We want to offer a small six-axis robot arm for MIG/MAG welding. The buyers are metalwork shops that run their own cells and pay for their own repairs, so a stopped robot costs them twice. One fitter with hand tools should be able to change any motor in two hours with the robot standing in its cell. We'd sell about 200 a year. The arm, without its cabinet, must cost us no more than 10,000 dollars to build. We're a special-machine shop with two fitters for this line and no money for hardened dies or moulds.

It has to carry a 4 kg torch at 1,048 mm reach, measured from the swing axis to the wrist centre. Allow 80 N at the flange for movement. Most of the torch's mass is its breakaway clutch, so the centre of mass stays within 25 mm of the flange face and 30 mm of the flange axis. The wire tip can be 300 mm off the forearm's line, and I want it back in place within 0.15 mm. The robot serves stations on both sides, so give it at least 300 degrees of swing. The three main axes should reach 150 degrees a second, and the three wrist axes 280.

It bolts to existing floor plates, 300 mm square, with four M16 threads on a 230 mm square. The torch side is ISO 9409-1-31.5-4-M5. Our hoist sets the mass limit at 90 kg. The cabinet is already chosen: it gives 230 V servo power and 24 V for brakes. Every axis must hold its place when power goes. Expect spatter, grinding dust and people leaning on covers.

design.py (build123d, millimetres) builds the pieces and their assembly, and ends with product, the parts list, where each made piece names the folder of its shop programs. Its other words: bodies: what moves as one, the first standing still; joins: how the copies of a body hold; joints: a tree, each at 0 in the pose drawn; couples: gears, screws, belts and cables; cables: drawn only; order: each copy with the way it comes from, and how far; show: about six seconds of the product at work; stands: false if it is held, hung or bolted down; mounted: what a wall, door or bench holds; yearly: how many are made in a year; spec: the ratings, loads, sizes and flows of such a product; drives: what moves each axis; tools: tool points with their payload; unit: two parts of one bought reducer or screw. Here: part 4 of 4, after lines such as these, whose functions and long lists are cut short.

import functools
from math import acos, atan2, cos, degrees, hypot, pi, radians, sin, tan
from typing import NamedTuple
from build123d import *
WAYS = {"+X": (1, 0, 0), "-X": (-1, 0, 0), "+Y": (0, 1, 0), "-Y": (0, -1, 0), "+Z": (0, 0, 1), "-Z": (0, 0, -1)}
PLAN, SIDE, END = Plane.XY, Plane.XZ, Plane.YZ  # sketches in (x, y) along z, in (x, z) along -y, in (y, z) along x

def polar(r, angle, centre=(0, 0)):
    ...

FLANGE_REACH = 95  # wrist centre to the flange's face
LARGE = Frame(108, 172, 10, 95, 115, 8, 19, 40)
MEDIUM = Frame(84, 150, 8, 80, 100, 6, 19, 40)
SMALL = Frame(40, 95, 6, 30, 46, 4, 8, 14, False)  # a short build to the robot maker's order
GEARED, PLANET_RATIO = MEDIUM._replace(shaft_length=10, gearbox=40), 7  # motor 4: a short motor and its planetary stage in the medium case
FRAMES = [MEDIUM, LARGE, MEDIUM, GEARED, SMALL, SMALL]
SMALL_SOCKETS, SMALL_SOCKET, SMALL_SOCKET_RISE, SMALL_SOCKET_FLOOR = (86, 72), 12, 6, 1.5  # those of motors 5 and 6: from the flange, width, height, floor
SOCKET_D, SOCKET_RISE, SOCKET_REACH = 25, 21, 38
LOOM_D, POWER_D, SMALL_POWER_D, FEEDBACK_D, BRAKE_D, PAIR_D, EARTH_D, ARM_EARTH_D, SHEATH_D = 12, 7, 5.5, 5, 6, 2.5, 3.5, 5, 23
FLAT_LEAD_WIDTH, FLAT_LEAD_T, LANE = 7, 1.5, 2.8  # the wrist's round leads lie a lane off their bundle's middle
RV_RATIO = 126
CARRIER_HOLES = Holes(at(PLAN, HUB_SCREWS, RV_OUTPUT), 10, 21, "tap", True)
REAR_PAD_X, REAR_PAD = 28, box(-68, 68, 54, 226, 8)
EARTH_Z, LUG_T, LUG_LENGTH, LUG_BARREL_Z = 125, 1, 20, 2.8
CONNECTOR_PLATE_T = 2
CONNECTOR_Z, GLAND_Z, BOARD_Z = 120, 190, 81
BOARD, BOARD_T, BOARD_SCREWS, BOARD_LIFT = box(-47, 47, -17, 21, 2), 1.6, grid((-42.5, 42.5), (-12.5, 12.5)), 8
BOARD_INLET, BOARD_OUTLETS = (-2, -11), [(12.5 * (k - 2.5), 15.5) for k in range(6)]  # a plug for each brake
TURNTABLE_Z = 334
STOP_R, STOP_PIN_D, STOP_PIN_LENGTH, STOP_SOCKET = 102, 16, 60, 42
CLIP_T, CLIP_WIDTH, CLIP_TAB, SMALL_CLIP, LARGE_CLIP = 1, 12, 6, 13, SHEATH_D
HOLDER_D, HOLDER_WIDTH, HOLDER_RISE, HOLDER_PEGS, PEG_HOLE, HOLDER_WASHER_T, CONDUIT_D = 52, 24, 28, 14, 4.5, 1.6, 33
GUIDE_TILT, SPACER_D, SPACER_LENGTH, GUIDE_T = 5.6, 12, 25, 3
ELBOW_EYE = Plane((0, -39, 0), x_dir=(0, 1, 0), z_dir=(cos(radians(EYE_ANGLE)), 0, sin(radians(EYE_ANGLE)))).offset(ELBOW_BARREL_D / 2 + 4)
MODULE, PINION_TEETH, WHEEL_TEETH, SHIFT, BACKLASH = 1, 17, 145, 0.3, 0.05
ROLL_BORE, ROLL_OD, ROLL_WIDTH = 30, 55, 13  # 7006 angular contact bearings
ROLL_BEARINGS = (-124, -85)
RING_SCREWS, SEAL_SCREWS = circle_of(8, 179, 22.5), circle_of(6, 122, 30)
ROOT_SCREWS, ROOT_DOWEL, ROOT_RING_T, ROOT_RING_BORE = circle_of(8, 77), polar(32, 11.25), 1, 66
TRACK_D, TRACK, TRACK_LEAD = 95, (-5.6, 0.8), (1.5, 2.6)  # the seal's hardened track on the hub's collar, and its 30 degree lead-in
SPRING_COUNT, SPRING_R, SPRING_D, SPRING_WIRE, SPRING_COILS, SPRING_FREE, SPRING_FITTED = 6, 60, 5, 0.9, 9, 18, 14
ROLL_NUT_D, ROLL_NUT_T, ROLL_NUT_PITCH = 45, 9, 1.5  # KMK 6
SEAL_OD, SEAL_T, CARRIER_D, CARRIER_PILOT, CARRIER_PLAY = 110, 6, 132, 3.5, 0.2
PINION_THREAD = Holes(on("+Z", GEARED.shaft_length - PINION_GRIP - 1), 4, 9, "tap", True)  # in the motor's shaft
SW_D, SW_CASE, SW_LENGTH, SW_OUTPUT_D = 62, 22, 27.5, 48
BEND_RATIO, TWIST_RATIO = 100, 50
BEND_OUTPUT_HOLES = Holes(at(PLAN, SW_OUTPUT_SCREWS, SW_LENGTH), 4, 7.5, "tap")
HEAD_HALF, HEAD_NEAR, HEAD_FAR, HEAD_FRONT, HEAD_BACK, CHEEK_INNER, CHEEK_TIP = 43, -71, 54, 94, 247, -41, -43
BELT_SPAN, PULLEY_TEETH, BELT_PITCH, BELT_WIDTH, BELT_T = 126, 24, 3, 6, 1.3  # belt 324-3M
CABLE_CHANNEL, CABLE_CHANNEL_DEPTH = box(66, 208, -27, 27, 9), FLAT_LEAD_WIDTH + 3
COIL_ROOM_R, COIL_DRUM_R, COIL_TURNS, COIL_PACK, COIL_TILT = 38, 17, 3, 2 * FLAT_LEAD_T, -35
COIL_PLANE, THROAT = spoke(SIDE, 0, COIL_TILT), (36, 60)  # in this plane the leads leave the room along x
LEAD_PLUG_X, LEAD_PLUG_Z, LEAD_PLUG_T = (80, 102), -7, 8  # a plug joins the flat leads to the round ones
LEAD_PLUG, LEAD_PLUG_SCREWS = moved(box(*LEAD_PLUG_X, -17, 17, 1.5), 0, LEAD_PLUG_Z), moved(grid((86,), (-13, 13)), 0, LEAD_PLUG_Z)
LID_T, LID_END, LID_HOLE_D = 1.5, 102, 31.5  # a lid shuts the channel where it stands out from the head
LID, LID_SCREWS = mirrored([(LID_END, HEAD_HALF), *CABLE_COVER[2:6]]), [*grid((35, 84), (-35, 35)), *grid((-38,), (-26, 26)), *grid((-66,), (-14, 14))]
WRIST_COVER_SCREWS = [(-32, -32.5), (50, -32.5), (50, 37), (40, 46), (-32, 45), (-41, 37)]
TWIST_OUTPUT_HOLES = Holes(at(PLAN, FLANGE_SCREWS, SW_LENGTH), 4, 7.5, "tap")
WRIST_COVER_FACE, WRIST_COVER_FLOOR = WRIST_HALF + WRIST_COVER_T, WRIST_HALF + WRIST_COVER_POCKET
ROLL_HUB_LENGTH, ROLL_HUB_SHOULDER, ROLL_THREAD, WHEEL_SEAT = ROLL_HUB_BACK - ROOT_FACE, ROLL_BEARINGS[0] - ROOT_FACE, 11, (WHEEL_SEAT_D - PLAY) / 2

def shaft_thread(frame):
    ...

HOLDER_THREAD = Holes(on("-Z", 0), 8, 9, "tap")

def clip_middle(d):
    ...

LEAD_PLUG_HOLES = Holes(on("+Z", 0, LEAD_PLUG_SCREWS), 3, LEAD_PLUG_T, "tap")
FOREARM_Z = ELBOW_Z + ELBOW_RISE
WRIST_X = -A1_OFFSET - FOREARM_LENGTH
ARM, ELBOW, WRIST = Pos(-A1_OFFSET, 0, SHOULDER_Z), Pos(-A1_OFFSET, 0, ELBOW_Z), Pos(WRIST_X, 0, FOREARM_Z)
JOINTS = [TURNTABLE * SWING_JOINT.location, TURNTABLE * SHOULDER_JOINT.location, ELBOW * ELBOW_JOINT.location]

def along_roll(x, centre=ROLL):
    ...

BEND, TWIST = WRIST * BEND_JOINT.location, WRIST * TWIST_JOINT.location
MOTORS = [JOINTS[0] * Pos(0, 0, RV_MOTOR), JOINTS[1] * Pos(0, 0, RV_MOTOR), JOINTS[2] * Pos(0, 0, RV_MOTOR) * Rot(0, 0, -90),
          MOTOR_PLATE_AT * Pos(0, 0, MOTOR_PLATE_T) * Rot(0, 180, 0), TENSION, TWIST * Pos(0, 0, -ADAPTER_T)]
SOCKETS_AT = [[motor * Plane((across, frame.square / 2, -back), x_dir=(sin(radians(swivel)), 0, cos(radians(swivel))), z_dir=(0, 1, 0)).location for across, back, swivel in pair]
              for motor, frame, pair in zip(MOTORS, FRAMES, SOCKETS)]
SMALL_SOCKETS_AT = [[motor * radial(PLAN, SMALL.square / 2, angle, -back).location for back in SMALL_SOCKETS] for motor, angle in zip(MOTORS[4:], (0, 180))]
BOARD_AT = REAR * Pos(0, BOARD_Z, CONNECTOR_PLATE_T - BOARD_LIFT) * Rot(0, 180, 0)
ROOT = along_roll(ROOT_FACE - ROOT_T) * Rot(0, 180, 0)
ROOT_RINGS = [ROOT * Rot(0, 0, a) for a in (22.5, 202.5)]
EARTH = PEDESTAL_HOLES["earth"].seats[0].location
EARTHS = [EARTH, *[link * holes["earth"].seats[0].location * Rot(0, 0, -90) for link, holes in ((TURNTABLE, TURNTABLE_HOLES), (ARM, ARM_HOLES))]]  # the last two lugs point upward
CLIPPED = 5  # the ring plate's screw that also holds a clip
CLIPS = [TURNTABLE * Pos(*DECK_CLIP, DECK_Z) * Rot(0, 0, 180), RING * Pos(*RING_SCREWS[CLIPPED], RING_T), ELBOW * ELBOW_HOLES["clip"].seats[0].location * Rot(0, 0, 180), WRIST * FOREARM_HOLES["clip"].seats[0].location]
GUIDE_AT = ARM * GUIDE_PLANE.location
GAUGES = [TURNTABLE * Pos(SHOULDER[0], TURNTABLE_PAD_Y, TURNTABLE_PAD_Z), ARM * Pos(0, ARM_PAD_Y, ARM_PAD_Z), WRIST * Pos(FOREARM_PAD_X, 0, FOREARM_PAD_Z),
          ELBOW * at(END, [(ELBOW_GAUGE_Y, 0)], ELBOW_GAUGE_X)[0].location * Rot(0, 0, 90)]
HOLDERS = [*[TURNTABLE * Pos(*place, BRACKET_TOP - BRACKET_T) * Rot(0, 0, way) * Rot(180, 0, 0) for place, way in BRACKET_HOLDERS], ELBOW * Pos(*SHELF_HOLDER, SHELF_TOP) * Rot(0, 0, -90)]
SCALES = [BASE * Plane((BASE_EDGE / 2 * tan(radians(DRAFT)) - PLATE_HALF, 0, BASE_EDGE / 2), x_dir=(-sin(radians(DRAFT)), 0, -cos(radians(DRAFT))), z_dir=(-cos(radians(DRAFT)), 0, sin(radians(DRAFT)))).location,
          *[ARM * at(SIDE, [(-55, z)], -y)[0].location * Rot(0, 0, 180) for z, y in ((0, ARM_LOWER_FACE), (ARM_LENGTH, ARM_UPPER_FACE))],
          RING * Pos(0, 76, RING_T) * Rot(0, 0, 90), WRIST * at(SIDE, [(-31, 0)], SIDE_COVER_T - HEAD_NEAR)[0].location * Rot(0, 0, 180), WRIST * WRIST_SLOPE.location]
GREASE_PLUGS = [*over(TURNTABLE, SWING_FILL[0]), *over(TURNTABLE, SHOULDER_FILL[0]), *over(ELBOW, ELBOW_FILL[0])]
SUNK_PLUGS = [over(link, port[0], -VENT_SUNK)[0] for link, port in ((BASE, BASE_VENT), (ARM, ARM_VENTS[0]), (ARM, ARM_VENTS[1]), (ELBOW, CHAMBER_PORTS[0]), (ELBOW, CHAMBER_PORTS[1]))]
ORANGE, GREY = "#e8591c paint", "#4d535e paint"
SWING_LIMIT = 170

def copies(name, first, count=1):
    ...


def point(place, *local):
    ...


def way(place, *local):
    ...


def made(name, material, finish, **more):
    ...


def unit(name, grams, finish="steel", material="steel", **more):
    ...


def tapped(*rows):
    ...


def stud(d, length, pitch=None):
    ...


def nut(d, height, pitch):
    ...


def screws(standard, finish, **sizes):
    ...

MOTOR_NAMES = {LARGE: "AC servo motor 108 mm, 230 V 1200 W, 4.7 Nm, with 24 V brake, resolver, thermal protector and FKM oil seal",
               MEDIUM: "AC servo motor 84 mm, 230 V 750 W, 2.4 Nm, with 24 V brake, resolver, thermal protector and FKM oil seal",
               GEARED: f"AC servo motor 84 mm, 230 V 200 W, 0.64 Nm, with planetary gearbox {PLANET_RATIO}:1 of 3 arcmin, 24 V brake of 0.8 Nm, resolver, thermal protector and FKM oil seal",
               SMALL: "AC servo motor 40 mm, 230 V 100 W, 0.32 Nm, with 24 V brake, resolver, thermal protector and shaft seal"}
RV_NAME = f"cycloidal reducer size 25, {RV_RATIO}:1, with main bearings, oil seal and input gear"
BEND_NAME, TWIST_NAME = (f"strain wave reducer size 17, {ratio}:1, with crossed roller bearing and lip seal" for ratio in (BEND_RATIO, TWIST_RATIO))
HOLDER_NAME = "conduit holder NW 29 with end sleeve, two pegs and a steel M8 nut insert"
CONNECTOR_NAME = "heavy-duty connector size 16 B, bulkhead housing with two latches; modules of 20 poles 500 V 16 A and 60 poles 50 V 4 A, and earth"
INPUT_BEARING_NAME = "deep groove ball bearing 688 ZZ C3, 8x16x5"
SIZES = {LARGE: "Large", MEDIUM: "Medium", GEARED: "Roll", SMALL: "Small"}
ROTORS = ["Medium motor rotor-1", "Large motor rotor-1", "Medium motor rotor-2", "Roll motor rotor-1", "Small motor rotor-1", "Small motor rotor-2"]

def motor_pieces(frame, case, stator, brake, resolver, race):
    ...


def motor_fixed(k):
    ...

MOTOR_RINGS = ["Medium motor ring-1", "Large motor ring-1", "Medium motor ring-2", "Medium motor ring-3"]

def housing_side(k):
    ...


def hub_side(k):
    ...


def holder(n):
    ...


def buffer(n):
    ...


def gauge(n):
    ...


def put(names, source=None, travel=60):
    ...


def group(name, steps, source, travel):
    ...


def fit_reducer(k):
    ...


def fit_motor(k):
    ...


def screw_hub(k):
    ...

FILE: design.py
def fit_holder(n, side, other):
    return [put(holder(n)[:2], side, 15), put(f"Holder washer-{n}", other, 10), put(f"Holder screw-{n}", other, 20)]


def fit_gauge(n):
    out = way(GAUGES[n - 1], 0, 0, 1)
    return [put(f"Reference plate-{n}", out, 20), put(copies("Reference screw", 2 * n - 1, 2), out, 20)]


def fit_plugs(name, places, *numbers):
    return [put(f"{name}-{n}", way(places[n - 1], 0, 0, 1), 10) for n in numbers]


def fit_buffer(n):
    pad, sleeve, screw = buffer(n)
    return [*group(f"buffer {n}", [put(pad), put(sleeve, "-Y", 20)], "-Y", 20), put(screw, "-Y", 35)]


def fit_earth(n):
    return [put(f"Earth lug-{n}", "-Y", 15), put(f"Earth screw-{n}", "-Y", 20)]


def bearing(name, n):
    return [f"{name} bearing outer-{n}", f"{name} bearing inner-{n}"]


GUIDE_OUT = way(GUIDE_AT, 0, 0, 1)
PANEL_STEPS = [put("Connector plate-1"), put(copies("Standoff", 1, 4), "+X", 20), put(["Connector housing-1", "Connector insert-1"], "+X"), put(copies("Connector screw", 1, 4), "+X"),
               put(copies("Connector nut", 1, 4), "-X", 20), put("Conduit gland-1", "+X"), put("Gland nut-1", "-X", 20), put("Brake board-1", "-X", 20), put(copies("Board screw", 1, 4), "-X", 20)]
SWING_STEPS = [put("Turntable-1"), *fit_reducer(0), put("Swing buffer-1", "-Z", 45), put("Buffer ring-1", "-Z", 20), put("Base plate-1", "-Z"), *screw_hub(0)]
HUB_STEPS = [put("Roll hub-1"), put("Root dowel-1", "-X", 15), put("Split wheel-1", "+X", 80), put(copies("Wheel spring", 1, SPRING_COUNT), "+X", 10),
             put("Roll wheel-1", "+X", 80), put(copies("Wheel screw", 1, 8), "+X", 20), put("Wheel pin-1", "-X", 20)]  # the springs go in free, and are wound before the pin; the steps show them wound
ELBOW_STEPS = [put("Elbow housing-1"), *fit_reducer(2), *fit_motor(2), put(bearing("Roll", 1), "-X"),
               *group("roll hub", HUB_STEPS, "-X", 100), put(bearing("Roll", 2), "+X", 25), put("Lock nut-1", "+X", 15), put("Cable sleeve-1", "+X", 90), put(copies("Plate dowel", 1, 2), "+X", 20),
               *group("motor plate", [put("Motor plate-1"), put("Plate ring-1", "-X", 10)], "+X", 20), put(copies("Motor plate screw", 1, 4), "+X", 20),
               *group("motor 4", [put([*motor_fixed(3), ROTORS[3], "Roll motor output-1"]), put(MOTOR_RINGS[3], "-X", 20), put("Roll pinion-1", "-X", 30), put("Pinion screw-1", "-X", 45)], "+X", 45), put(copies("Roll motor screw", 1, 4), "+X", 20),
               *group("ring plate", [put("Seal carrier-1"), put("Lip seal-1", "+X", 10), put("Ring gasket-1", "-X", 10), put("Ring plate-1", "-X", 10), put(copies("Seal screw", 1, 6), "-X", 15)], "-X", 20),
               put([f"Ring screw-{k + 1}" for k in range(len(RING_SCREWS)) if k != CLIPPED], "-X", 15), *fit_plugs("Grease plug", GREASE_PLUGS, 3), *fit_plugs("Sunk plug", SUNK_PLUGS, 4, 5),
               put("Elbow buffer-1", "-Y", 25), put("Buffer washer-1", "-Y", 10), put("Key screw-1", "-Y", 20), put("Elbow eye-1", way(ELBOW_EYE.location, 0, 0, 1), 20), *fit_gauge(4)]
BEND_STEPS = [put(["Bend reducer case-1", "Bend reducer output-1"]), put("Bend case ring-1", "-Y", 10), put("Bend output ring-1", "+Y", 10), put(bearing("Input", 1), "+Y", 10),
              *group("input shaft", [put("Input shaft-1"), put("Input key-1", "+X", 10), put("Bend wave generator-1", "-Y", 40), put(bearing("Input", 2), "-Y", 20)], "-Y", 35)]
TWIST_STEPS = [put([*motor_fixed(5), ROTORS[5]]), put("Motor adapter-1", "-X", 25), put(copies("Adapter screw", 1, 4), "-X", 15), put("Twist wave generator-1", "-X", 20), put("Generator screw-1", "-X", 15)]
LID_SCREW_COPIES = copies("Lid screw", 1, len(LID_SCREWS + LEAD_PLUG_SCREWS))
COVER_STEPS = [put("Cable cover-1"), put("Lead drum-1", "-Y", 15), *group("lid", [put("Channel lid-1"), put("Lead plug-1", "+Y", 10), put(LID_SCREW_COPIES[len(LID_SCREWS):], "-Y", 15)], "-Y", 20),
               put(LID_SCREW_COPIES[:len(LID_SCREWS)], "-Y", 15)]
FOREARM_STEPS = [put("Forearm-1"), put("Input washer-1", "+Y", 30), *group("bend reducer", BEND_STEPS, "+Y", 40), put(copies("Bend case screw", 1, 8), "+Y", 40), put("Input seal-1", "-Y", 20),
                 put("Wrist body-1", "+Y", 30), put(copies("Bend output screw", 1, 8), "+Y", 70),
                 *group("motor 6", TWIST_STEPS, "-X", 130), put(["Twist reducer case-1", "Twist reducer output-1"], "-X", 40), put(copies("Twist case screw", 1, 8), "-X", 45),
                 put("Flange dowel-2", "-X", 15), *group("flange", [put("Tool flange-1"), put("Flange dowel-1", "+X", 15)], "-X", 15), put(copies("Flange screw", 1, 3), "-X", 30), put(copies("Wrist plug", 1, 2), "-Y", 10),
                 *group("wrist cover", [put("Wrist cover-1"), put("Neck seal-1", "+Y", 15)], "+Y", 30), put(copies("Wrist cover screw", 1, len(WRIST_COVER_SCREWS)), "+Y", 20),
                 *group("motor 5", [put([*motor_fixed(4), ROTORS[4]]), put("Tension plate-1", "-Y", 20), put(copies("Tension screw", 1, 4), "-Y", 15)], "-Y", 120), put(copies("Tension screw", 5, 4), "-Y", 25),
                 put(copies("Pulley", 1, 2), "-Y", 15), put(copies("Pulley screw", 1, 2), "-Y", 15),
                 {"put": ["Belt-1"], "in_place": "threaded"},  # it lies round both pulleys as they slide on, and the tension plate then draws it tight
                 put("Side cover-1", "-Y", 15), put(copies("Side screw", 1, 10), "-Y", 15), put("Small clip-2", "+Y", 45), put("Clip screw-3", "+Y", 45),
                 *group("cable cover", COVER_STEPS, "+Y", 20), put(copies("Cable cover screw", 1, 4), "+Y", 25), put(copies("Sunk cover screw", 1, 2), "+Y", 25), *fit_gauge(3)]
# The root screws stand behind the neck's swell, and are tightened with a ball-end key; the dowel clocks the forearm meanwhile.
ROOT_STEPS = [*[{"put": [f"Root ring-{n + 1}"], "path": [way(place, 0, 0, 5), way(place, 60, 0, 0)]} for n, place in enumerate(ROOT_RINGS)],
              *[{"put": [f"Root screw-{n + 1}"], "path": [way(ROOT, 0, 0, 25), way(ROOT, 1.5 * u, 1.5 * v, 0)]} for n, (u, v) in enumerate(ROOT_SCREWS)]]

# Supply, all from the controller's cabinet through the base connector; the cabinet holds the 400 V mains switch, the transformer and the fuses:
#   motor rail 325 V DC link, one drive for each motor; peak 11 A (motors 1 to 3) and 5 A (4) on 1 mm2 cores, 3 A (5, 6) on 0.25 mm2; 18 of the 16 A poles
#   brake rail 24 V 10 A from the safety relay, fused at 3.15 A, and at 1 A for each brake, on the brake board; a line from each drive switches both poles of its own brake there, 0.6 A at most, in the motor's power lead; 9 of the 4 A poles
#     a short opens that brake's fuse and leaves it on; a status line reads back every coil, and the cabinet takes the rail away if a coil that is off is live or earthed
#     across each coil a diode and a 33 V suppressor let it drop within 25 ms; without drive power, the cabinet's hold-to-run keys lift one brake at a time
#   resolver rail 7 V 10 kHz 50 mA from each drive, with the motor's thermal protector, in each feedback lead; 48 of the 4 A poles
#   earth from the connector to the pedestal's own screw, and in each power lead to the motor and the link that it is screwed to
#     the upper arm has no motor: a sheathed lead of 2.5 mm2, tied along conduit 2, earths it from the turntable
#   the stop button and the enabling switch are at the pendant, in two channels: the drives stop the axes, the brakes close, and only then is the torque taken away (stop category 1)
# Each motor has a power and a feedback lead, both screened and jacketed in polyurethane; those of motors 5 and 6 are torsion leads for 360 degrees a metre
# They lie free from the sheath's end, in a wide loop behind motor 4 and through the hub, to the forearm's clip: over that length axis 4 twists them by 280 degrees a metre.
# From a plug in the cable cover, those of motor 6 go on as screened flat leads for rolling bends, folded once in the drum's bore
# From conduit 2 they run round the ring plate in a spatter-proof sheath, in two clips
# Conduit 1 carries all leads to the turntable; its loop is about 900 long, to wrap round the base at either end of the swing
# Conduit 2 carries those of motors 3 to 6 to the elbow; it bends at 1.3 diameters in its S and at 1.9 at the shoulder's limits, the leads in it at more than three of theirs.
# Leads stop at a conduit's mouth and start again at its other end; their plugs, and the ties at the guide plate and the bracket, are left out


def cable(d, *stretches):
    """stretches: a body's name, then its points; a point may carry its direction."""
    points = [(body, *(p if len(p) == 2 else (p, None))) for body, *run in stretches for p in run]
    through = []
    for k, (body, p, heading) in enumerate(points):
        before, after = Vector(*points[max(k - 1, 0)][1]), Vector(*points[min(k + 1, len(points) - 1)][1])
        chord = sum((v.normalized() for v in (Vector(*p) - before, after - Vector(*p)) if v.length), Vector())
        through.append([body, list(p), [round(v, 3) for v in (Vector(*heading) if heading else chord).normalized()]])
    return {"d": d, "finish": "black rubber", "through": through}


def beside(trunk, u, v):
    """The way of one lead of a bundle, u and v off the bundle's middle."""
    run, across, behind = [], Vector(0, 0, 1), Vector()
    for _, p, heading in cable(0, ("", *trunk))["through"]:
        ahead = Vector(*heading)
        across, behind = (across - (behind + ahead) * across.dot(ahead) / (1 + behind.dot(ahead))).normalized(), ahead
        run.append(([round(c, 1) for c in Vector(*p) + ahead.cross(across) * u + across * v], heading))
    return run


def into_socket(k, n):
    """The end of a lead, in a motor's feedback (0) or power (1) connector."""
    return point(SOCKETS_AT[k][n], SOCKET_REACH - 9, 0, SOCKET_RISE), way(SOCKETS_AT[k][n], -1, 0, 0)


def into_small_socket(n):
    """The end of a lead, where its angled plug lies in a socket of motor 5."""
    return point(SMALL_SOCKETS_AT[0][n], 0, 0, SMALL_SOCKET_RISE + LANE), WAYS["-X"]


def through_holder(n, x, sense=1, u=0, v=0):
    return point(HOLDERS[n - 1], x, u, HOLDER_RISE + v), way(HOLDERS[n - 1], sense, 0, 0)


def through_clip(n, d, sense, v=0):
    return point(CLIPS[n - 1], 0, clip_middle(d)[0], clip_middle(d)[1] + v), way(CLIPS[n - 1], sense, 0, 0)


def behind_guide(v):
    return point(GUIDE_AT, 0, v, SPACER_LENGTH - CONDUIT_D / 2 - 0.5), way(GUIDE_AT, 0, 1, 0)


def into_board(place, sense):
    return point(BOARD_AT, *place, BOARD_T), way(BOARD_AT, 0, 0, sense)


def to_gland(y, z):
    return (REAR_PAD_X + 6, y, GLAND_Z + z), WAYS["+X"]


def brake_pair(k):
    """The pair of one brake, from its plug on the board, up beside the looms, to the gland."""
    rank = 2.5 - k
    side, lane = rank / abs(rank), rank * (PAIR_D + 0.1)
    return cable(PAIR_D, ("base", into_board(BOARD_OUTLETS[k], 1), ((0, side * 12.5 + lane, 120), WAYS["+Z"]), ((0, lane, 164), WAYS["+Z"]), ((18, lane, GLAND_Z - 6), WAYS["+X"]), to_gland(lane, -6)))


def along_forearm(x, y=0, z=0):
    return (x, y, FOREARM_Z + z), WAYS["-X"]


def in_cover(plane, place, heading):
    """A point halfway up the cable cover's channel, and its direction, in a plane of the forearm."""
    seat = WRIST * plane.offset(-CHANNEL_Y).location
    return point(seat, *place, 0), way(seat, *heading, 0)


def round_coil(share):
    """A point of the clock spring, that share of the way from the room's wall to the drum."""
    start, outer, inner = 90 + COIL_TILT, COIL_ROOM_R - COIL_PACK / 2, COIL_DRUM_R + COIL_PACK / 2
    angle = start + share * (360 * COIL_TURNS - start)
    return in_cover(SIDE, polar(outer + share * (inner - outer), angle), polar(1, angle + 90))


INSERT_BACK = REAR_PAD_X + CONNECTOR_PLATE_T + 2
ELBOW_TRUNK = [through_holder(3, 4, -1, 0, 4), (-326, -60, 954), (-318, -39, 900), (-315, -24, 889), through_clip(2, LARGE_CLIP, -1), (-312, 95, 891), through_clip(3, LARGE_CLIP, -1), (-258, 100, 894),
               ((-228, 84, 904), (1, -0.4, 0.25))]
CHANNEL_Y, MOTOR_GAP_Z, LOOP_X, LOOP_Y = HEAD_FAR + (LID_T + CABLE_CHANNEL_DEPTH) / 2, 911, -100, 72  # the loop begins between motors 3 and 4
LOOP_END = (LOOP_X, -8, FOREARM_Z - 18)  # and sags from the hub's mouth
LOOP_R = hypot(LOOP_Y - LOOP_END[1], LOOP_END[2] - MOTOR_GAP_Z) / 2
ROLL_LOOP = [((-185, LOOP_Y + 1, MOTOR_GAP_Z), WAYS["+X"]), ((LOOP_X, LOOP_Y, MOTOR_GAP_Z), WAYS["+X"]), (LOOP_X + LOOP_R, (LOOP_Y + LOOP_END[1]) / 2, (MOTOR_GAP_Z + LOOP_END[2]) / 2), (LOOP_END, WAYS["-X"]), along_forearm(-200)]
ROLL_TRUNK = [ELBOW_TRUNK[-1], *ROLL_LOOP, along_forearm(-290), along_forearm(-385, 4, 2), through_clip(4, SMALL_CLIP, -1)]
PLUG_TRUNK = [in_cover(SIDE, (x, LEAD_PLUG_Z), (-1, 0)) for x in (LEAD_PLUG_X[1] + 18, LEAD_PLUG_X[1])]
OUTER_COIL = [in_cover(SIDE, (LEAD_PLUG_X[0], LEAD_PLUG_Z), (-1, 0)), in_cover(COIL_PLANE, (THROAT[1] - 3, COIL_ROOM_R - COIL_PACK / 2), (-1, 0)), *[round_coil(k / 16) for k in range(9)]]
INNER_COIL = [*[round_coil(k / 16) for k in range(9, 17)], in_cover(SIDE, (5.5, 13), (-1, 0)), in_cover(SIDE, (3, 13), (-1, 0)), in_cover(SIDE, (-3, 7), (0, -1)),
              *[((WRIST_X - 3, y, FOREARM_Z + 1), WAYS["-Y"]) for y in (CHANNEL_Y - 6, WRIST_COVER_FLOOR)], ((WRIST_X + 9, 30, FOREARM_Z + 1), WAYS["+X"])]


def from_sheath(u, v):
    return beside(ELBOW_TRUNK[-1:], u, v)[0]


def wrist_lead(d, u, v, *rest):
    """A lead of motor 5 or 6, through the roll hub as far as the forearm's clip, and on from there."""
    run, turning = beside(ROLL_TRUNK, u * LANE, v * LANE), len(ROLL_LOOP) + 1
    return cable(d, ("elbow", *run[:turning]), ("forearm", *run[turning:], *rest))


def flat_lead(n):
    """A lead of motor 6, from the plug in the cable cover round the drum, into the wrist and down into its socket."""
    side, socket = 2 * n - 1, SMALL_SOCKETS_AT[1][n]
    run, (x, y, z) = beside(OUTER_COIL + INNER_COIL, 0, side * FLAT_LEAD_T / 2), point(socket, 0, 0, SMALL_SOCKET_RISE)
    return cable(FLAT_LEAD_T, ("forearm", *run[:len(OUTER_COIL)]), ("wrist", *run[len(OUTER_COIL):], ((x - 7, y + 4 - side, z), WAYS["+X"]), (point(socket, 0, 0, SMALL_SOCKET_FLOOR), WAYS["-Y"])))


CABLES = [
    *[cable(LOOM_D, ("base", ((INSERT_BACK, y, CONNECTOR_Z), WAYS["-X"]), (-33, y, 124), (-50, y, 156), (-32, y, 188), to_gland(y, 2))) for y in (-LOOM_D / 2, LOOM_D / 2)],
    cable(BRAKE_D, ("base", ((INSERT_BACK, 33, CONNECTOR_Z), WAYS["-X"]), ((-14, 20, 96), WAYS["-Z"]), into_board(BOARD_INLET, -1))),
    *[brake_pair(k) for k in range(len(BOARD_OUTLETS))],
    {**cable(EARTH_D, ("base", ((INSERT_BACK, -33, CONNECTOR_Z), WAYS["-X"]), (-10, -45, 75), (-70, -62, 70), (-100, -50, 112), (point(EARTH, -LUG_LENGTH, 0, LUG_BARREL_Z), way(EARTH, 1, 0, 0)))), "finish": "green plastic"},
    cable(CONDUIT_D, ("base", to_gland(0, 0), ((58, 0, GLAND_Z), WAYS["+X"]), (116, 12, 177), (257, 136, 52), (342, 160, 69)),
          ("turntable", (398, 137, 148), (351, 92, 287), (258, 34, 358), through_holder(1, HOLDER_WIDTH / 2, -1), through_holder(1, -HOLDER_WIDTH / 2, -1))),
    cable(FEEDBACK_D, ("turntable", through_holder(1, 0, -1, -11, 4), (111, 28, 388), (95, 62, 429), (83, 67, 505), into_socket(0, 0))),
    cable(POWER_D, ("turntable", through_holder(1, 0, -1, -11, -4), (117, 23, 395), (98, 66, 419), (71, 65, 479), into_socket(0, 1))),
    cable(FEEDBACK_D, ("turntable", through_holder(1, 0, -1, -3, 4), (101, 20, 384), (55, 52, 394), through_clip(1, SMALL_CLIP, 1, -3.6), (-54, 49, 413), (-75, 21, 479), (-87, 3, 545), (-126, 6, 577), (-161, 39, 578), (-163, 63, 560), into_socket(1, 0))),
    cable(POWER_D, ("turntable", through_holder(1, 0, -1, -3, -4), (101, 20, 392), (54, 51, 401), through_clip(1, SMALL_CLIP, 1, 2.6), (-50, 47, 421), (-66, 6, 481), (-75, -17, 527), (-99, -7, 556), into_socket(1, 1))),
    *[cable(LOOM_D, ("turntable", through_holder(1, 0, -1, 8, v), *[(x, y, 385 - v) for x, y in ((114, -22), (97, -70), (86, -118))], through_holder(2, 0, 1, 0, v))) for v in (-LOOM_D / 2, LOOM_D / 2)],
    cable(CONDUIT_D, ("turntable", through_holder(2, -HOLDER_WIDTH / 2), through_holder(2, HOLDER_WIDTH / 2), (42, -161, 385), (-54, -220, 380)),
          ("upper arm", (-115, -226, 406), (-151, -214, 457), behind_guide(-100), behind_guide(90), (-163, -162, 842), (-175, -169, 900), (-213, -177, 939)),
          ("elbow", (-334, -229, 919), (-370, -238, 970), (-371, -203, 1001), through_holder(3, HOLDER_WIDTH / 2, -1), through_holder(3, -HOLDER_WIDTH / 2, -1))),
    {**cable(ARM_EARTH_D, ("turntable", (point(EARTHS[1], -LUG_LENGTH, 0, LUG_BARREL_Z), way(EARTHS[1], -1, 0, 0)), (16, -132, 418), (-15, -181, 396), (-56, -204, 395)),
             ("upper arm", (-106, -209, 416), (-136, -198, 458), (-136, -186, 516), (-118, -176, 540), (point(EARTHS[2], -LUG_LENGTH, 0, LUG_BARREL_Z), way(EARTHS[2], 1, 0, 0)))), "finish": "green plastic"},
    cable(SHEATH_D, ("elbow", *ELBOW_TRUNK)),
    cable(FEEDBACK_D, ("elbow", from_sheath(-5, 7.5), (-185, 97, MOTOR_GAP_Z), (-114, 121, 913), into_socket(2, 0))),
    cable(POWER_D, ("elbow", from_sheath(-8.2, -0.5), (-185, 86, 910), ((-110, 86, 914), WAYS["+X"]), into_socket(2, 1))),
    cable(FEEDBACK_D, ("elbow", from_sheath(5, 7.5), (-190, 56, 916), (-152, 22, 928), (-134, 14, 985), (-128, 28, 1014), into_socket(3, 0))),
    cable(POWER_D, ("elbow", from_sheath(8.2, -0.5), (-198, 52, 908), (-176, 22, 926), (-163, 14, 965), (-157, 8, 1003), into_socket(3, 1))),
    wrist_lead(FEEDBACK_D, 1, -1, into_small_socket(0)),
    wrist_lead(SMALL_POWER_D, -1, -1, into_small_socket(1)),
    wrist_lead(FEEDBACK_D, -1, 1, *beside(PLUG_TRUNK, 0, LANE)),
    wrist_lead(SMALL_POWER_D, 1, 1, *beside(PLUG_TRUNK, 0, -LANE)),
    flat_lead(0),
    flat_lead(1),
]

product = {
    "name": "Six-axis welding robot",
    "yearly": 200,
    "pieces": {
        **made("Pedestal", "cast iron", GREY), **made("Base plate", "aluminium A356", GREY), **made("Turntable", "aluminium A356", ORANGE),
        **made("Upper arm", "aluminium A356", ORANGE), **made("Elbow housing", "aluminium A356", ORANGE), **made("Forearm", "aluminium A356", ORANGE),
        **made("Wrist body", "aluminium 6061-T6", GREY), **made("Wrist cover", "aluminium 6061-T6", GREY), **made("Cable cover", "aluminium 6061-T6", GREY),
        **made("Tool flange", "stainless steel 303", "stainless steel"), **made("Roll hub", "alloy steel 42CrMo4", "blackened steel", threads=[{"male": True, "d": ROLL_BORE, "pitch": ROLL_NUT_PITCH, "from": [0, 0, ROLL_HUB_LENGTH - ROLL_THREAD], "to": [0, 0, ROLL_HUB_LENGTH]}]),
        **made("Roll wheel", "alloy steel 42CrMo4", "steel"), **made("Roll pinion", "case-hardening steel 16MnCr5", "steel"), **made("Input shaft", "steel C45", "steel"),
        **made("Seal carrier", "aluminium 6061-T6", "aluminium"), **made("Motor adapter", "aluminium 6061-T6", "aluminium"), **made("Cable sleeve", "acetal (POM)", "white plastic"), **made("Spacer", "aluminium 6061-T6", GREY),
        **made("Front cover", "steel DC01", GREY), **made("Connector plate", "steel DC01", GREY),
        **made("Conduit bracket", "structural steel S355", GREY), **made("Hose bracket", "structural steel S355", GREY), **made("Guide plate", "structural steel S355", GREY),

        **made("Ring plate", "aluminium 5052-H32", GREY), **made("Side cover", "aluminium 5052-H32", GREY), **made("Motor plate", "mild steel S235", GREY), **made("Tension plate", "mild steel S235", "zinc steel"),
        **made("Reference plate", "stainless steel 304", "stainless steel"), **made("Pair washer", "stainless steel 304", "stainless steel"), **made("Root ring", "stainless steel 304", "stainless steel"),
        **made("Zero scale", "stainless steel 304", "stainless steel"), **made("Shoulder buffer", "TPU", "#50555e rubber"), **made("Elbow buffer", "TPU", "#50555e rubber"), **made("Brake board", "FR4", "green"),
        **made("Split wheel", "alloy steel 42CrMo4", "steel"), **made("Wheel spring", "spring steel", "steel"), **made("Ring gasket", "card", "#4a4f4a plastic"), **made("Channel lid", "aluminium 5052-H32", GREY),
        **made("Swing stop", "mild steel S235", "zinc steel"), **made("Buffer ring", "TPU", "black rubber"), **made("Lead drum", "PA12", "white plastic"),

        **motor_pieces(LARGE, 2250, 1250, 650, 150, 65), **motor_pieces(MEDIUM, 1250, 680, 380, 110, 55), **motor_pieces(GEARED, 1350, 210, 260, 110, 55), **motor_pieces(SMALL, 255, 95, 55, 20, 5),
        "Large motor rotor": unit(MOTOR_NAMES[LARGE], 900, threads=tapped(shaft_thread(LARGE))), "Medium motor rotor": unit(MOTOR_NAMES[MEDIUM], 530, threads=tapped(shaft_thread(MEDIUM))),
        "Roll motor rotor": unit(MOTOR_NAMES[GEARED], 290), "Roll motor output": unit(MOTOR_NAMES[GEARED], 300, threads=tapped(PINION_THREAD)),  # ordered with a short shaft, bored for a plug-in pinion
        "Small motor rotor": unit(MOTOR_NAMES[SMALL], 90, threads=tapped(shaft_thread(SMALL))),  # ordered with a short shaft that has a flat and an end thread
        **{f"{SIZES[frame]} motor socket": unit(MOTOR_NAMES[frame], 40, "#1b1b1d paint", "zinc") for frame in (LARGE, MEDIUM, GEARED)}, "Small motor socket": unit(MOTOR_NAMES[SMALL], 2, "black plastic", "PA6"),
        **{f"{SIZES[frame]} motor seal": unit(MOTOR_NAMES[frame], 3, "black rubber", "rubber FKM") for frame in (LARGE, MEDIUM, GEARED)},
        "Reducer case": unit(RV_NAME, 1550), "Reducer carrier": unit(RV_NAME, 2250, threads=tapped(CARRIER_HOLES)), "Input gear": unit(RV_NAME, 190),
        "Bend reducer case": unit(BEND_NAME, 220), "Bend reducer output": unit(BEND_NAME, 170, threads=tapped(BEND_OUTPUT_HOLES)), "Bend wave generator": unit(BEND_NAME, 70),
        "Twist reducer case": unit(TWIST_NAME, 220), "Twist reducer output": unit(TWIST_NAME, 170, threads=tapped(TWIST_OUTPUT_HOLES)), "Twist wave generator": unit(TWIST_NAME, 70),
        "Roll bearing outer": unit("angular contact ball bearing 7006 2RS, 30x55x13", 70), "Roll bearing inner": unit("angular contact ball bearing 7006 2RS, 30x55x13", 45),
        "Input bearing outer": unit(INPUT_BEARING_NAME, 2.6), "Input bearing inner": unit(INPUT_BEARING_NAME, 1.2), "Input washer": unit("wave spring washer for a 16 mm bearing, 1.2 high free, 15 N at 0.5", 0.1),
        "Lock nut": unit("lock nut KMK 6, M30x1.5, with its own locking screw", 50, threads=nut(ROLL_BORE, ROLL_NUT_T, ROLL_NUT_PITCH)),
        "Lip seal": unit(f"shaft seal {TRACK_D}x{SEAL_OD}x{SEAL_T} NBR", 18, "black rubber", "rubber NBR"), "Input seal": unit("shaft seal 8x12x3 FKM", 0.3, "black rubber", "rubber FKM"),
        "Neck seal": unit("V-ring seal VA 30 NBR", 2, "black rubber", "rubber NBR"), "Plate ring": {"bought": "ORING 24x1.5"}, "Bend case ring": {"bought": "ORING 45x1.5"}, "Bend output ring": {"bought": "ORING 20x1.5"},
        "Case ring": {"bought": "ORING 110x2"}, "Output ring": {"bought": "ORING 36x2"}, "Large motor ring": {"bought": "ORING 92x2"}, "Medium motor ring": {"bought": "ORING 77x2"},
        "Pulley": unit("timing pulley 3M, 24 teeth, with a flatted blind bore 8 for an end screw", 8, "aluminium", "aluminium"), "Input key": unit("parallel key DIN 6885 A 2x2x10", 0.3),
        "Belt": unit(f"timing belt {2 * BELT_SPAN + PULLEY_TEETH * BELT_PITCH}-{BELT_PITCH}M-{BELT_WIDTH}", 5, "black rubber", "rubber CR"),
        "Connector housing": unit(CONNECTOR_NAME, 190, "aluminium", "aluminium"),
        "Connector insert": unit(CONNECTOR_NAME, 90, "light grey plastic", "PC"),
        "Conduit gland": unit("conduit fitting NW 29, M32x1.5", 35, "black plastic", "PA6", threads=stud(32, 11, 1.5)), "Gland nut": unit("gland lock nut M32x1.5", 6, "black plastic", "PA6", threads=nut(32, 6, 1.5)),
        "Conduit holder": unit(HOLDER_NAME, 35, "black plastic", "PA6", threads=tapped(HOLDER_THREAD)), "Conduit sleeve": unit(HOLDER_NAME, 9, "#9a9ca0 plastic", "PA6"),
        "Eye bolt": unit("eye bolt DIN 580 M8", 55, "zinc steel", threads=stud(8, 13)), "Elbow eye": unit("ring eye 26, M6 stud", 32, "#8a8c90 paint", threads=stud(6, 9)),
        "Swing buffer": unit(f"hardened dowel pin ISO 8734 {STOP_PIN_D}x{STOP_PIN_LENGTH}", 94, "blackened steel"), "Sunk plug": unit("taper screw plug DIN 906 M8x1", 2, "zinc steel", threads=stud(8, 8, 1)),
        "Drain plug": unit("screw plug DIN 908 M12x1.5", 14, "blackened steel", threads=stud(12, 12, 1.5)), "Grease plug": unit("screw plug DIN 908 M8x1", 5, "zinc steel", threads=stud(8, 8, 1)),
        "Wrist plug": unit("low-head screw M5x5", 1.3, "zinc steel", threads=stud(5, 5)), "Lead plug": unit("keyed plug and socket, 14 poles 400 V 3 A, with cable grips and two M3 inserts", 8, "black plastic", "PA6", threads=tapped(LEAD_PLUG_HOLES)),
        "Small clip": unit(f"lined P-clip {SMALL_CLIP}", 6, "black rubber"), "Large clip": unit(f"lined P-clip {LARGE_CLIP}", 11, "black rubber"), "Earth lug": unit("toothed earthing ring terminal M5, 2.5 mm2", 2, "copper", "copper"),
        "Base washer": unit("heavy washer 17x36x4", 25, "zinc steel"), "Standoff": {"bought": "STANDOFF M3x8"}, "Connector nut": {"bought": "ISO4032 M4"},
        "Base dowel": {"bought": "ISO2338 8x30"}, "Buffer sleeve": unit("spacer sleeve 8.4x14x13", 10, "blackened steel"),
        "Flange dowel": {"bought": "ISO2338 5x10"}, "Root dowel": {"bought": "ISO2338 5x10"}, "Plate dowel": {"bought": "ISO2338 5x16"}, "Wheel pin": unit("spring pin ISO 8752 4x12", 0.7),
        "Holder washer": {"bought": "ISO7089 M8", "finish": "zinc steel"}, "Buffer washer": unit("large washer 8.4x24x2", 6, "blackened steel"),
        **screws("ISO4017", "zinc steel", Base_bolt="M16x55"),
        **screws("ISO4762", "blackened steel", Gear_screw="M6x45", Reducer_screw="M5x30", Hub_screw="M10x35", Large_motor_screw="M8x22", Medium_motor_screw="M6x20", Roll_motor_screw="M6x14", Bracket_screw="M6x12",
                 Guide_screw="M5x35", Wheel_screw="M4x10", Pinion_screw="M4x40", Motor_plate_screw="M5x16", Root_screw="M5x16", Bend_case_screw="M3x30", Twist_case_screw="M3x35", Generator_screw="M3x10", Flange_screw="M4x12",
                 Stop_screw="M8x25", Sunk_cover_screw="M4x16"),
        **screws("ISO7380", "zinc steel", Pedestal_screw="M5x10", Earth_screw="M5x10", Clip_screw="M4x8", Connector_screw="M4x12", Board_screw="M3x6", Reference_screw="M6x10", Holder_screw="M8x12", Hose_screw="M4x12", Lid_screw="M3x6", Ring_screw="M4x10",
                 Seal_screw="M4x8", Side_screw="M4x10", Cable_cover_screw="M4x20", Tension_screw="M4x10", Wrist_cover_screw="M4x20"),
        **screws("ISO7380", "blackened steel", Buffer_screw="M8x25", Key_screw="M8x16"),
        **screws("ISO10642", "blackened steel", Bend_output_screw="M4x12", Adapter_screw="M4x12", Pulley_screw="M3x8")},
    "bodies": {
        "base": ["Pedestal-1", *hub_side(0)],
        "turntable": ["Turntable-1", *housing_side(0), *housing_side(1), "Swing buffer-1", "Buffer ring-1", *buffer(1), *buffer(2), "Conduit bracket-1", *copies("Bracket screw", 1, 2), "Drain plug-1", *copies("Grease plug", 1, 2),
                      "Eye bolt-1", "Small clip-1", "Clip screw-1", "Earth lug-2", "Earth screw-2", *gauge(1), *holder(1), *holder(2)],
        "upper arm": ["Upper arm-1", *hub_side(1), *hub_side(2), *copies("Spacer", 1, 4), "Guide plate-1", *copies("Guide screw", 1, 4), "Earth lug-3", "Earth screw-3", *gauge(2), *copies("Zero scale", 2, 2)],
        "elbow": ["Elbow housing-1", *housing_side(2), *motor_fixed(3), MOTOR_RINGS[3], *copies("Roll motor screw", 1, 4), "Motor plate-1", *copies("Motor plate screw", 1, 4), "Plate ring-1", *copies("Plate dowel", 1, 2),
                  "Elbow buffer-1", "Buffer washer-1", "Key screw-1", *gauge(4), *copies("Sunk plug", 4, 2), "Ring gasket-1", *copies("Large clip", 1, 2), "Clip screw-2", "Hose bracket-1",
                  *copies("Hose screw", 1, 2), *holder(3), "Grease plug-3", "Elbow eye-1", *copies("Roll bearing outer", 1, 2), "Ring plate-1", "Seal carrier-1", "Lip seal-1", *copies("Ring screw", 1, 8), *copies("Seal screw", 1, 6), "Zero scale-4"],
        "forearm": ["Forearm-1", "Roll hub-1", "Root dowel-1", "Roll wheel-1", "Split wheel-1", "Wheel pin-1", *copies("Wheel spring", 1, SPRING_COUNT), *copies("Wheel screw", 1, 8), *copies("Roll bearing inner", 1, 2), "Lock nut-1", "Cable sleeve-1", *copies("Root ring", 1, 2), *copies("Root screw", 1, 8),
                    "Side cover-1", *copies("Side screw", 1, 10), "Cable cover-1", *copies("Cable cover screw", 1, 4), *copies("Sunk cover screw", 1, 2), "Tension plate-1", *copies("Tension screw", 1, 8), *motor_fixed(4), "Belt-1",
                    "Channel lid-1", *LID_SCREW_COPIES, "Lead plug-1", "Small clip-2", "Clip screw-3",
                    "Input bearing outer-2", "Input washer-1", "Input seal-1", "Bend reducer case-1", "Bend case ring-1", *copies("Bend case screw", 1, 8), *gauge(3), "Zero scale-5"],
        "wrist": ["Wrist body-1", "Bend reducer output-1", "Bend output ring-1", "Neck seal-1", "Input bearing outer-1", *copies("Bend output screw", 1, 8), *copies("Wrist plug", 1, 2), "Wrist cover-1", *copies("Wrist cover screw", 1, len(WRIST_COVER_SCREWS)), "Lead drum-1",
                  "Motor adapter-1", *copies("Adapter screw", 1, 4), *motor_fixed(5), "Twist reducer case-1", *copies("Twist case screw", 1, 8), "Zero scale-6"],
        "flange": ["Tool flange-1", "Twist reducer output-1", *copies("Flange dowel", 1, 2), *copies("Flange screw", 1, 3)],
        **{f"rotor {k + 1}": [ROTORS[k], f"Input gear-{k + 1}", f"Gear screw-{k + 1}"] for k in range(3)},
        "rotor 4": [ROTORS[3]],
        "roll input": ["Roll motor output-1", "Roll pinion-1", "Pinion screw-1"],
        "rotor 5": [ROTORS[4], "Pulley-2", "Pulley screw-2"],
        "bend input": ["Input shaft-1", "Input key-1", "Bend wave generator-1", *copies("Input bearing inner", 1, 2), "Pulley-1", "Pulley screw-1"],
        "rotor 6": [ROTORS[5], "Twist wave generator-1", "Generator screw-1"]},
    "joins": [
        *[[f"Standoff-{n}", "Connector plate-1", "press"] for n in range(1, 5)], *[[f"Base dowel-{n}", "Pedestal-1", "press"] for n in (1, 2)], ["Flange dowel-1", "Tool flange-1", "press"],
        ["Cable sleeve-1", "Roll hub-1", "snap"], *[[*buffer(n)[:2], "glue"] for n in (1, 2)], ["Lip seal-1", "Seal carrier-1", "press"], ["Input seal-1", "Forearm-1", "press"],
        ["Swing buffer-1", "Turntable-1", "press"], ["Buffer ring-1", "Swing buffer-1", "press"], ["Root dowel-1", "Roll hub-1", "press"], ["Wheel pin-1", "Roll wheel-1", "press"], *[[f"Plate dowel-{n}", "Elbow housing-1", "press"] for n in (1, 2)],
        *[[f"Roll bearing outer-{n}", "Elbow housing-1", "press"] for n in (1, 2)], ["Roll bearing inner-1", "Roll hub-1", "press"], *[[f"Input bearing inner-{n}", "Input shaft-1", "press"] for n in (1, 2)],
        *[[f"Zero scale-{n + 1}", name, "glue"] for n, name in enumerate(("Base plate-1", "Upper arm-1", "Upper arm-1", "Ring plate-1", "Side cover-1", "Wrist body-1"))]],
    "joints": [
        {"name": "swing", "type": "hinge", "on": "base", "moves": "turntable", "at": [0, 0, TURNTABLE_Z], "axis": [0, 0, 1], "range": [-SWING_LIMIT, SWING_LIMIT]},
        {"name": "shoulder", "type": "hinge", "on": "turntable", "moves": "upper arm", "at": point(JOINTS[1], 0, 0, 0), "axis": [0, -1, 0], "range": [-65, 150]},
        {"name": "elbow", "type": "hinge", "on": "upper arm", "moves": "elbow", "at": point(JOINTS[2], 0, 0, 0), "axis": [0, -1, 0], "range": [-205, 76]},
        {"name": "roll", "type": "hinge", "on": "elbow", "moves": "forearm", "at": point(along_roll(ROLL_BEARINGS[0]), 0, 0, 0), "axis": [-1, 0, 0], "range": [-179, 179]},
        {"name": "bend", "type": "hinge", "on": "forearm", "moves": "wrist", "at": point(BEND, 0, 0, SW_CASE), "axis": [0, -1, 0], "range": [-135, 135]},
        {"name": "twist", "type": "hinge", "on": "wrist", "moves": "flange", "at": point(TWIST, 0, 0, SW_CASE), "axis": [-1, 0, 0], "range": [-300, 300]},
        *[{"name": f"rotor {k + 1}", "type": "hinge", "on": body, "moves": f"rotor {k + 1}", "at": point(MOTORS[k], 0, 0, -5 - FRAMES[k].gearbox), "axis": way(MOTORS[k], 0, 0, 1)} for k, body in enumerate(("turntable", "turntable", "elbow", "elbow", "forearm", "wrist"))],
        {"name": "roll input", "type": "hinge", "on": "elbow", "moves": "roll input", "at": point(MOTORS[3], 0, 0, -5), "axis": way(MOTORS[3], 0, 0, 1)},
        {"name": "bend input", "type": "hinge", "on": "forearm", "moves": "bend input", "at": point(BEND, 0, 0, 0), "axis": [0, -1, 0]}],
    "couples": [
        *[{"follows": f"rotor {k + 1}", "drive": name, "ratio": sense * RV_RATIO, "between": [f"Input gear-{k + 1}", f"Reducer carrier-{k + 1}"], "unit": True} for k, (name, sense) in enumerate((("swing", 1), ("shoulder", 1), ("elbow", -1)))],
        {"follows": "roll input", "drive": "roll", "ratio": -WHEEL_TEETH / PINION_TEETH, "between": ["Roll pinion-1", "Roll wheel-1"]},
        {"follows": "rotor 4", "drive": "roll input", "ratio": PLANET_RATIO, "between": [ROTORS[3], "Roll motor output-1"], "unit": True},
        {"follows": "bend input", "drive": "bend", "ratio": -BEND_RATIO, "between": ["Bend wave generator-1", "Bend reducer output-1"], "unit": True},
        {"follows": "rotor 5", "drive": "bend input", "between": ["Pulley-2", "Pulley-1"], "belt": "Belt-1"},
        {"follows": "rotor 6", "drive": "twist", "ratio": -TWIST_RATIO, "between": ["Twist wave generator-1", "Twist reducer output-1"], "unit": True}],
    # rated and peak: axes 1 and 3 by the 2.4 Nm motor through 126:1 at 70 %, axis 4 by its teeth (its motor gives 35 Nm through 7:1 and 145:17, 59.7 in all), axes 2, 5 and 6 by their reducers' ratings
    "drives": [{"joint": name, "by": [motor_fixed(k)[1], ROTORS[k]], "rated": rated, "peak": peak, "speed": speed, "brake": True}
               for k, (name, rated, peak, speed) in enumerate((("swing", 200, 550, 180), ("shoulder", 245, 612, 170), ("elbow", 200, 550, 200), ("roll", 26, 55, 320), ("bend", 16, 37, 320), ("twist", 11, 23, 500)))],
    "tools": [{"on": "Tool flange-1", "at": [WRIST_X - FLANGE_REACH, 0, FOREARM_Z], "payload_kg": 4}],
    "cables": CABLES,
    # Screws and plugs go in with a sealing threadlocker, the covers and the stack of axis 6 on flange sealant, the reducers and the roll gears are greased, and the leads are drawn in before the covers go on; the steps leave this out
    "order": [
        put("Pedestal-1"), put("Earth lug-1", "+X", 160), put("Earth screw-1", "+X", 160), *group("panel", PANEL_STEPS, "+X", 30), put(copies("Pedestal screw", 5, 4), "+X", 20), put("Front cover-1", "-X", 20), put(copies("Pedestal screw", 1, 4), "-X", 20),
        put(copies("Base dowel", 1, 2), "+Z", 20), *group("swing", SWING_STEPS, "+Z", 50), put(copies("Base washer", 1, 4), "+Z", 10), put(copies("Base bolt", 1, 4), "+Z", 56),
        put("Swing stop-1", "+Z", 20), put(copies("Stop screw", 1, 2), "+Z", 30),
        *fit_motor(0), *fit_reducer(1), *fit_motor(1), put("Drain plug-1", "-Y", 15), *fit_plugs("Grease plug", GREASE_PLUGS, 1, 2), put("Eye bolt-1", "+Z", 20), *fit_gauge(1),
        *fit_buffer(1), *fit_buffer(2), *fit_earth(2), put("Upper arm-1", "-Y", 40), *screw_hub(1), *fit_gauge(2), *fit_earth(3),
        *group("elbow", ELBOW_STEPS, "+Y", 40), *screw_hub(2),
        *group("forearm", FOREARM_STEPS, "-X", 30), *ROOT_STEPS, put("Large clip-1", "-X", 15), put(f"Ring screw-{CLIPPED + 1}", "-X", 15), put("Large clip-2", "-Z", 15), put("Clip screw-2", "-Z", 15),
        put("Small clip-1", "+Z", 10), put("Clip screw-1", "+Z", 10), put("Conduit bracket-1", "+X", 20), put(copies("Bracket screw", 1, 2), "+X", 20), *fit_holder(1, "-Z", "+Z"), *fit_holder(2, "-Z", "+Z"),
        put("Hose bracket-1", "-Y", 20), put(copies("Hose screw", 1, 2), "-Y", 15), *fit_holder(3, "+Z", "-Z"),
        put(copies("Spacer", 1, 4), GUIDE_OUT, 20), put("Guide plate-1", GUIDE_OUT, 20), put(copies("Guide screw", 1, 4), GUIDE_OUT, 40),
        *[put(f"Zero scale-{n + 1}", way(place, 0, 0, 1), 10) for n, place in enumerate(SCALES)]],
    "show": [
        {"move": {"swing": -40, "shoulder": 25, "elbow": 5, "roll": 35, "bend": 50, "twist": -90}, "seconds": 1.3},
        {"move": {"swing": 0, "shoulder": 12, "elbow": 24, "roll": 0, "bend": 45, "twist": 0}, "seconds": 1.2, "steady": True},
        {"move": {"swing": 40, "shoulder": 25, "elbow": 5, "roll": -35, "bend": 50, "twist": 90}, "seconds": 1.2, "steady": True},
        {"move": {"swing": 15, "shoulder": -15, "elbow": -15, "roll": 80, "bend": -70, "twist": 240}, "seconds": 1.3},
        {"move": {"swing": 0, "shoulder": 0, "elbow": 0, "roll": 0, "bend": 0, "twist": 0}, "seconds": 1.3}],
    "stands": False,
    "mounted": ["Pedestal-1"],
    "spec": {"grams": 70000,
             "volts": 230,
             "loads": [{"on": "Tool flange-1", "newtons": 80}],  # the torch, at twice its weight
             "mates": [["Tool flange-1", "PCD 31.5"]]}}
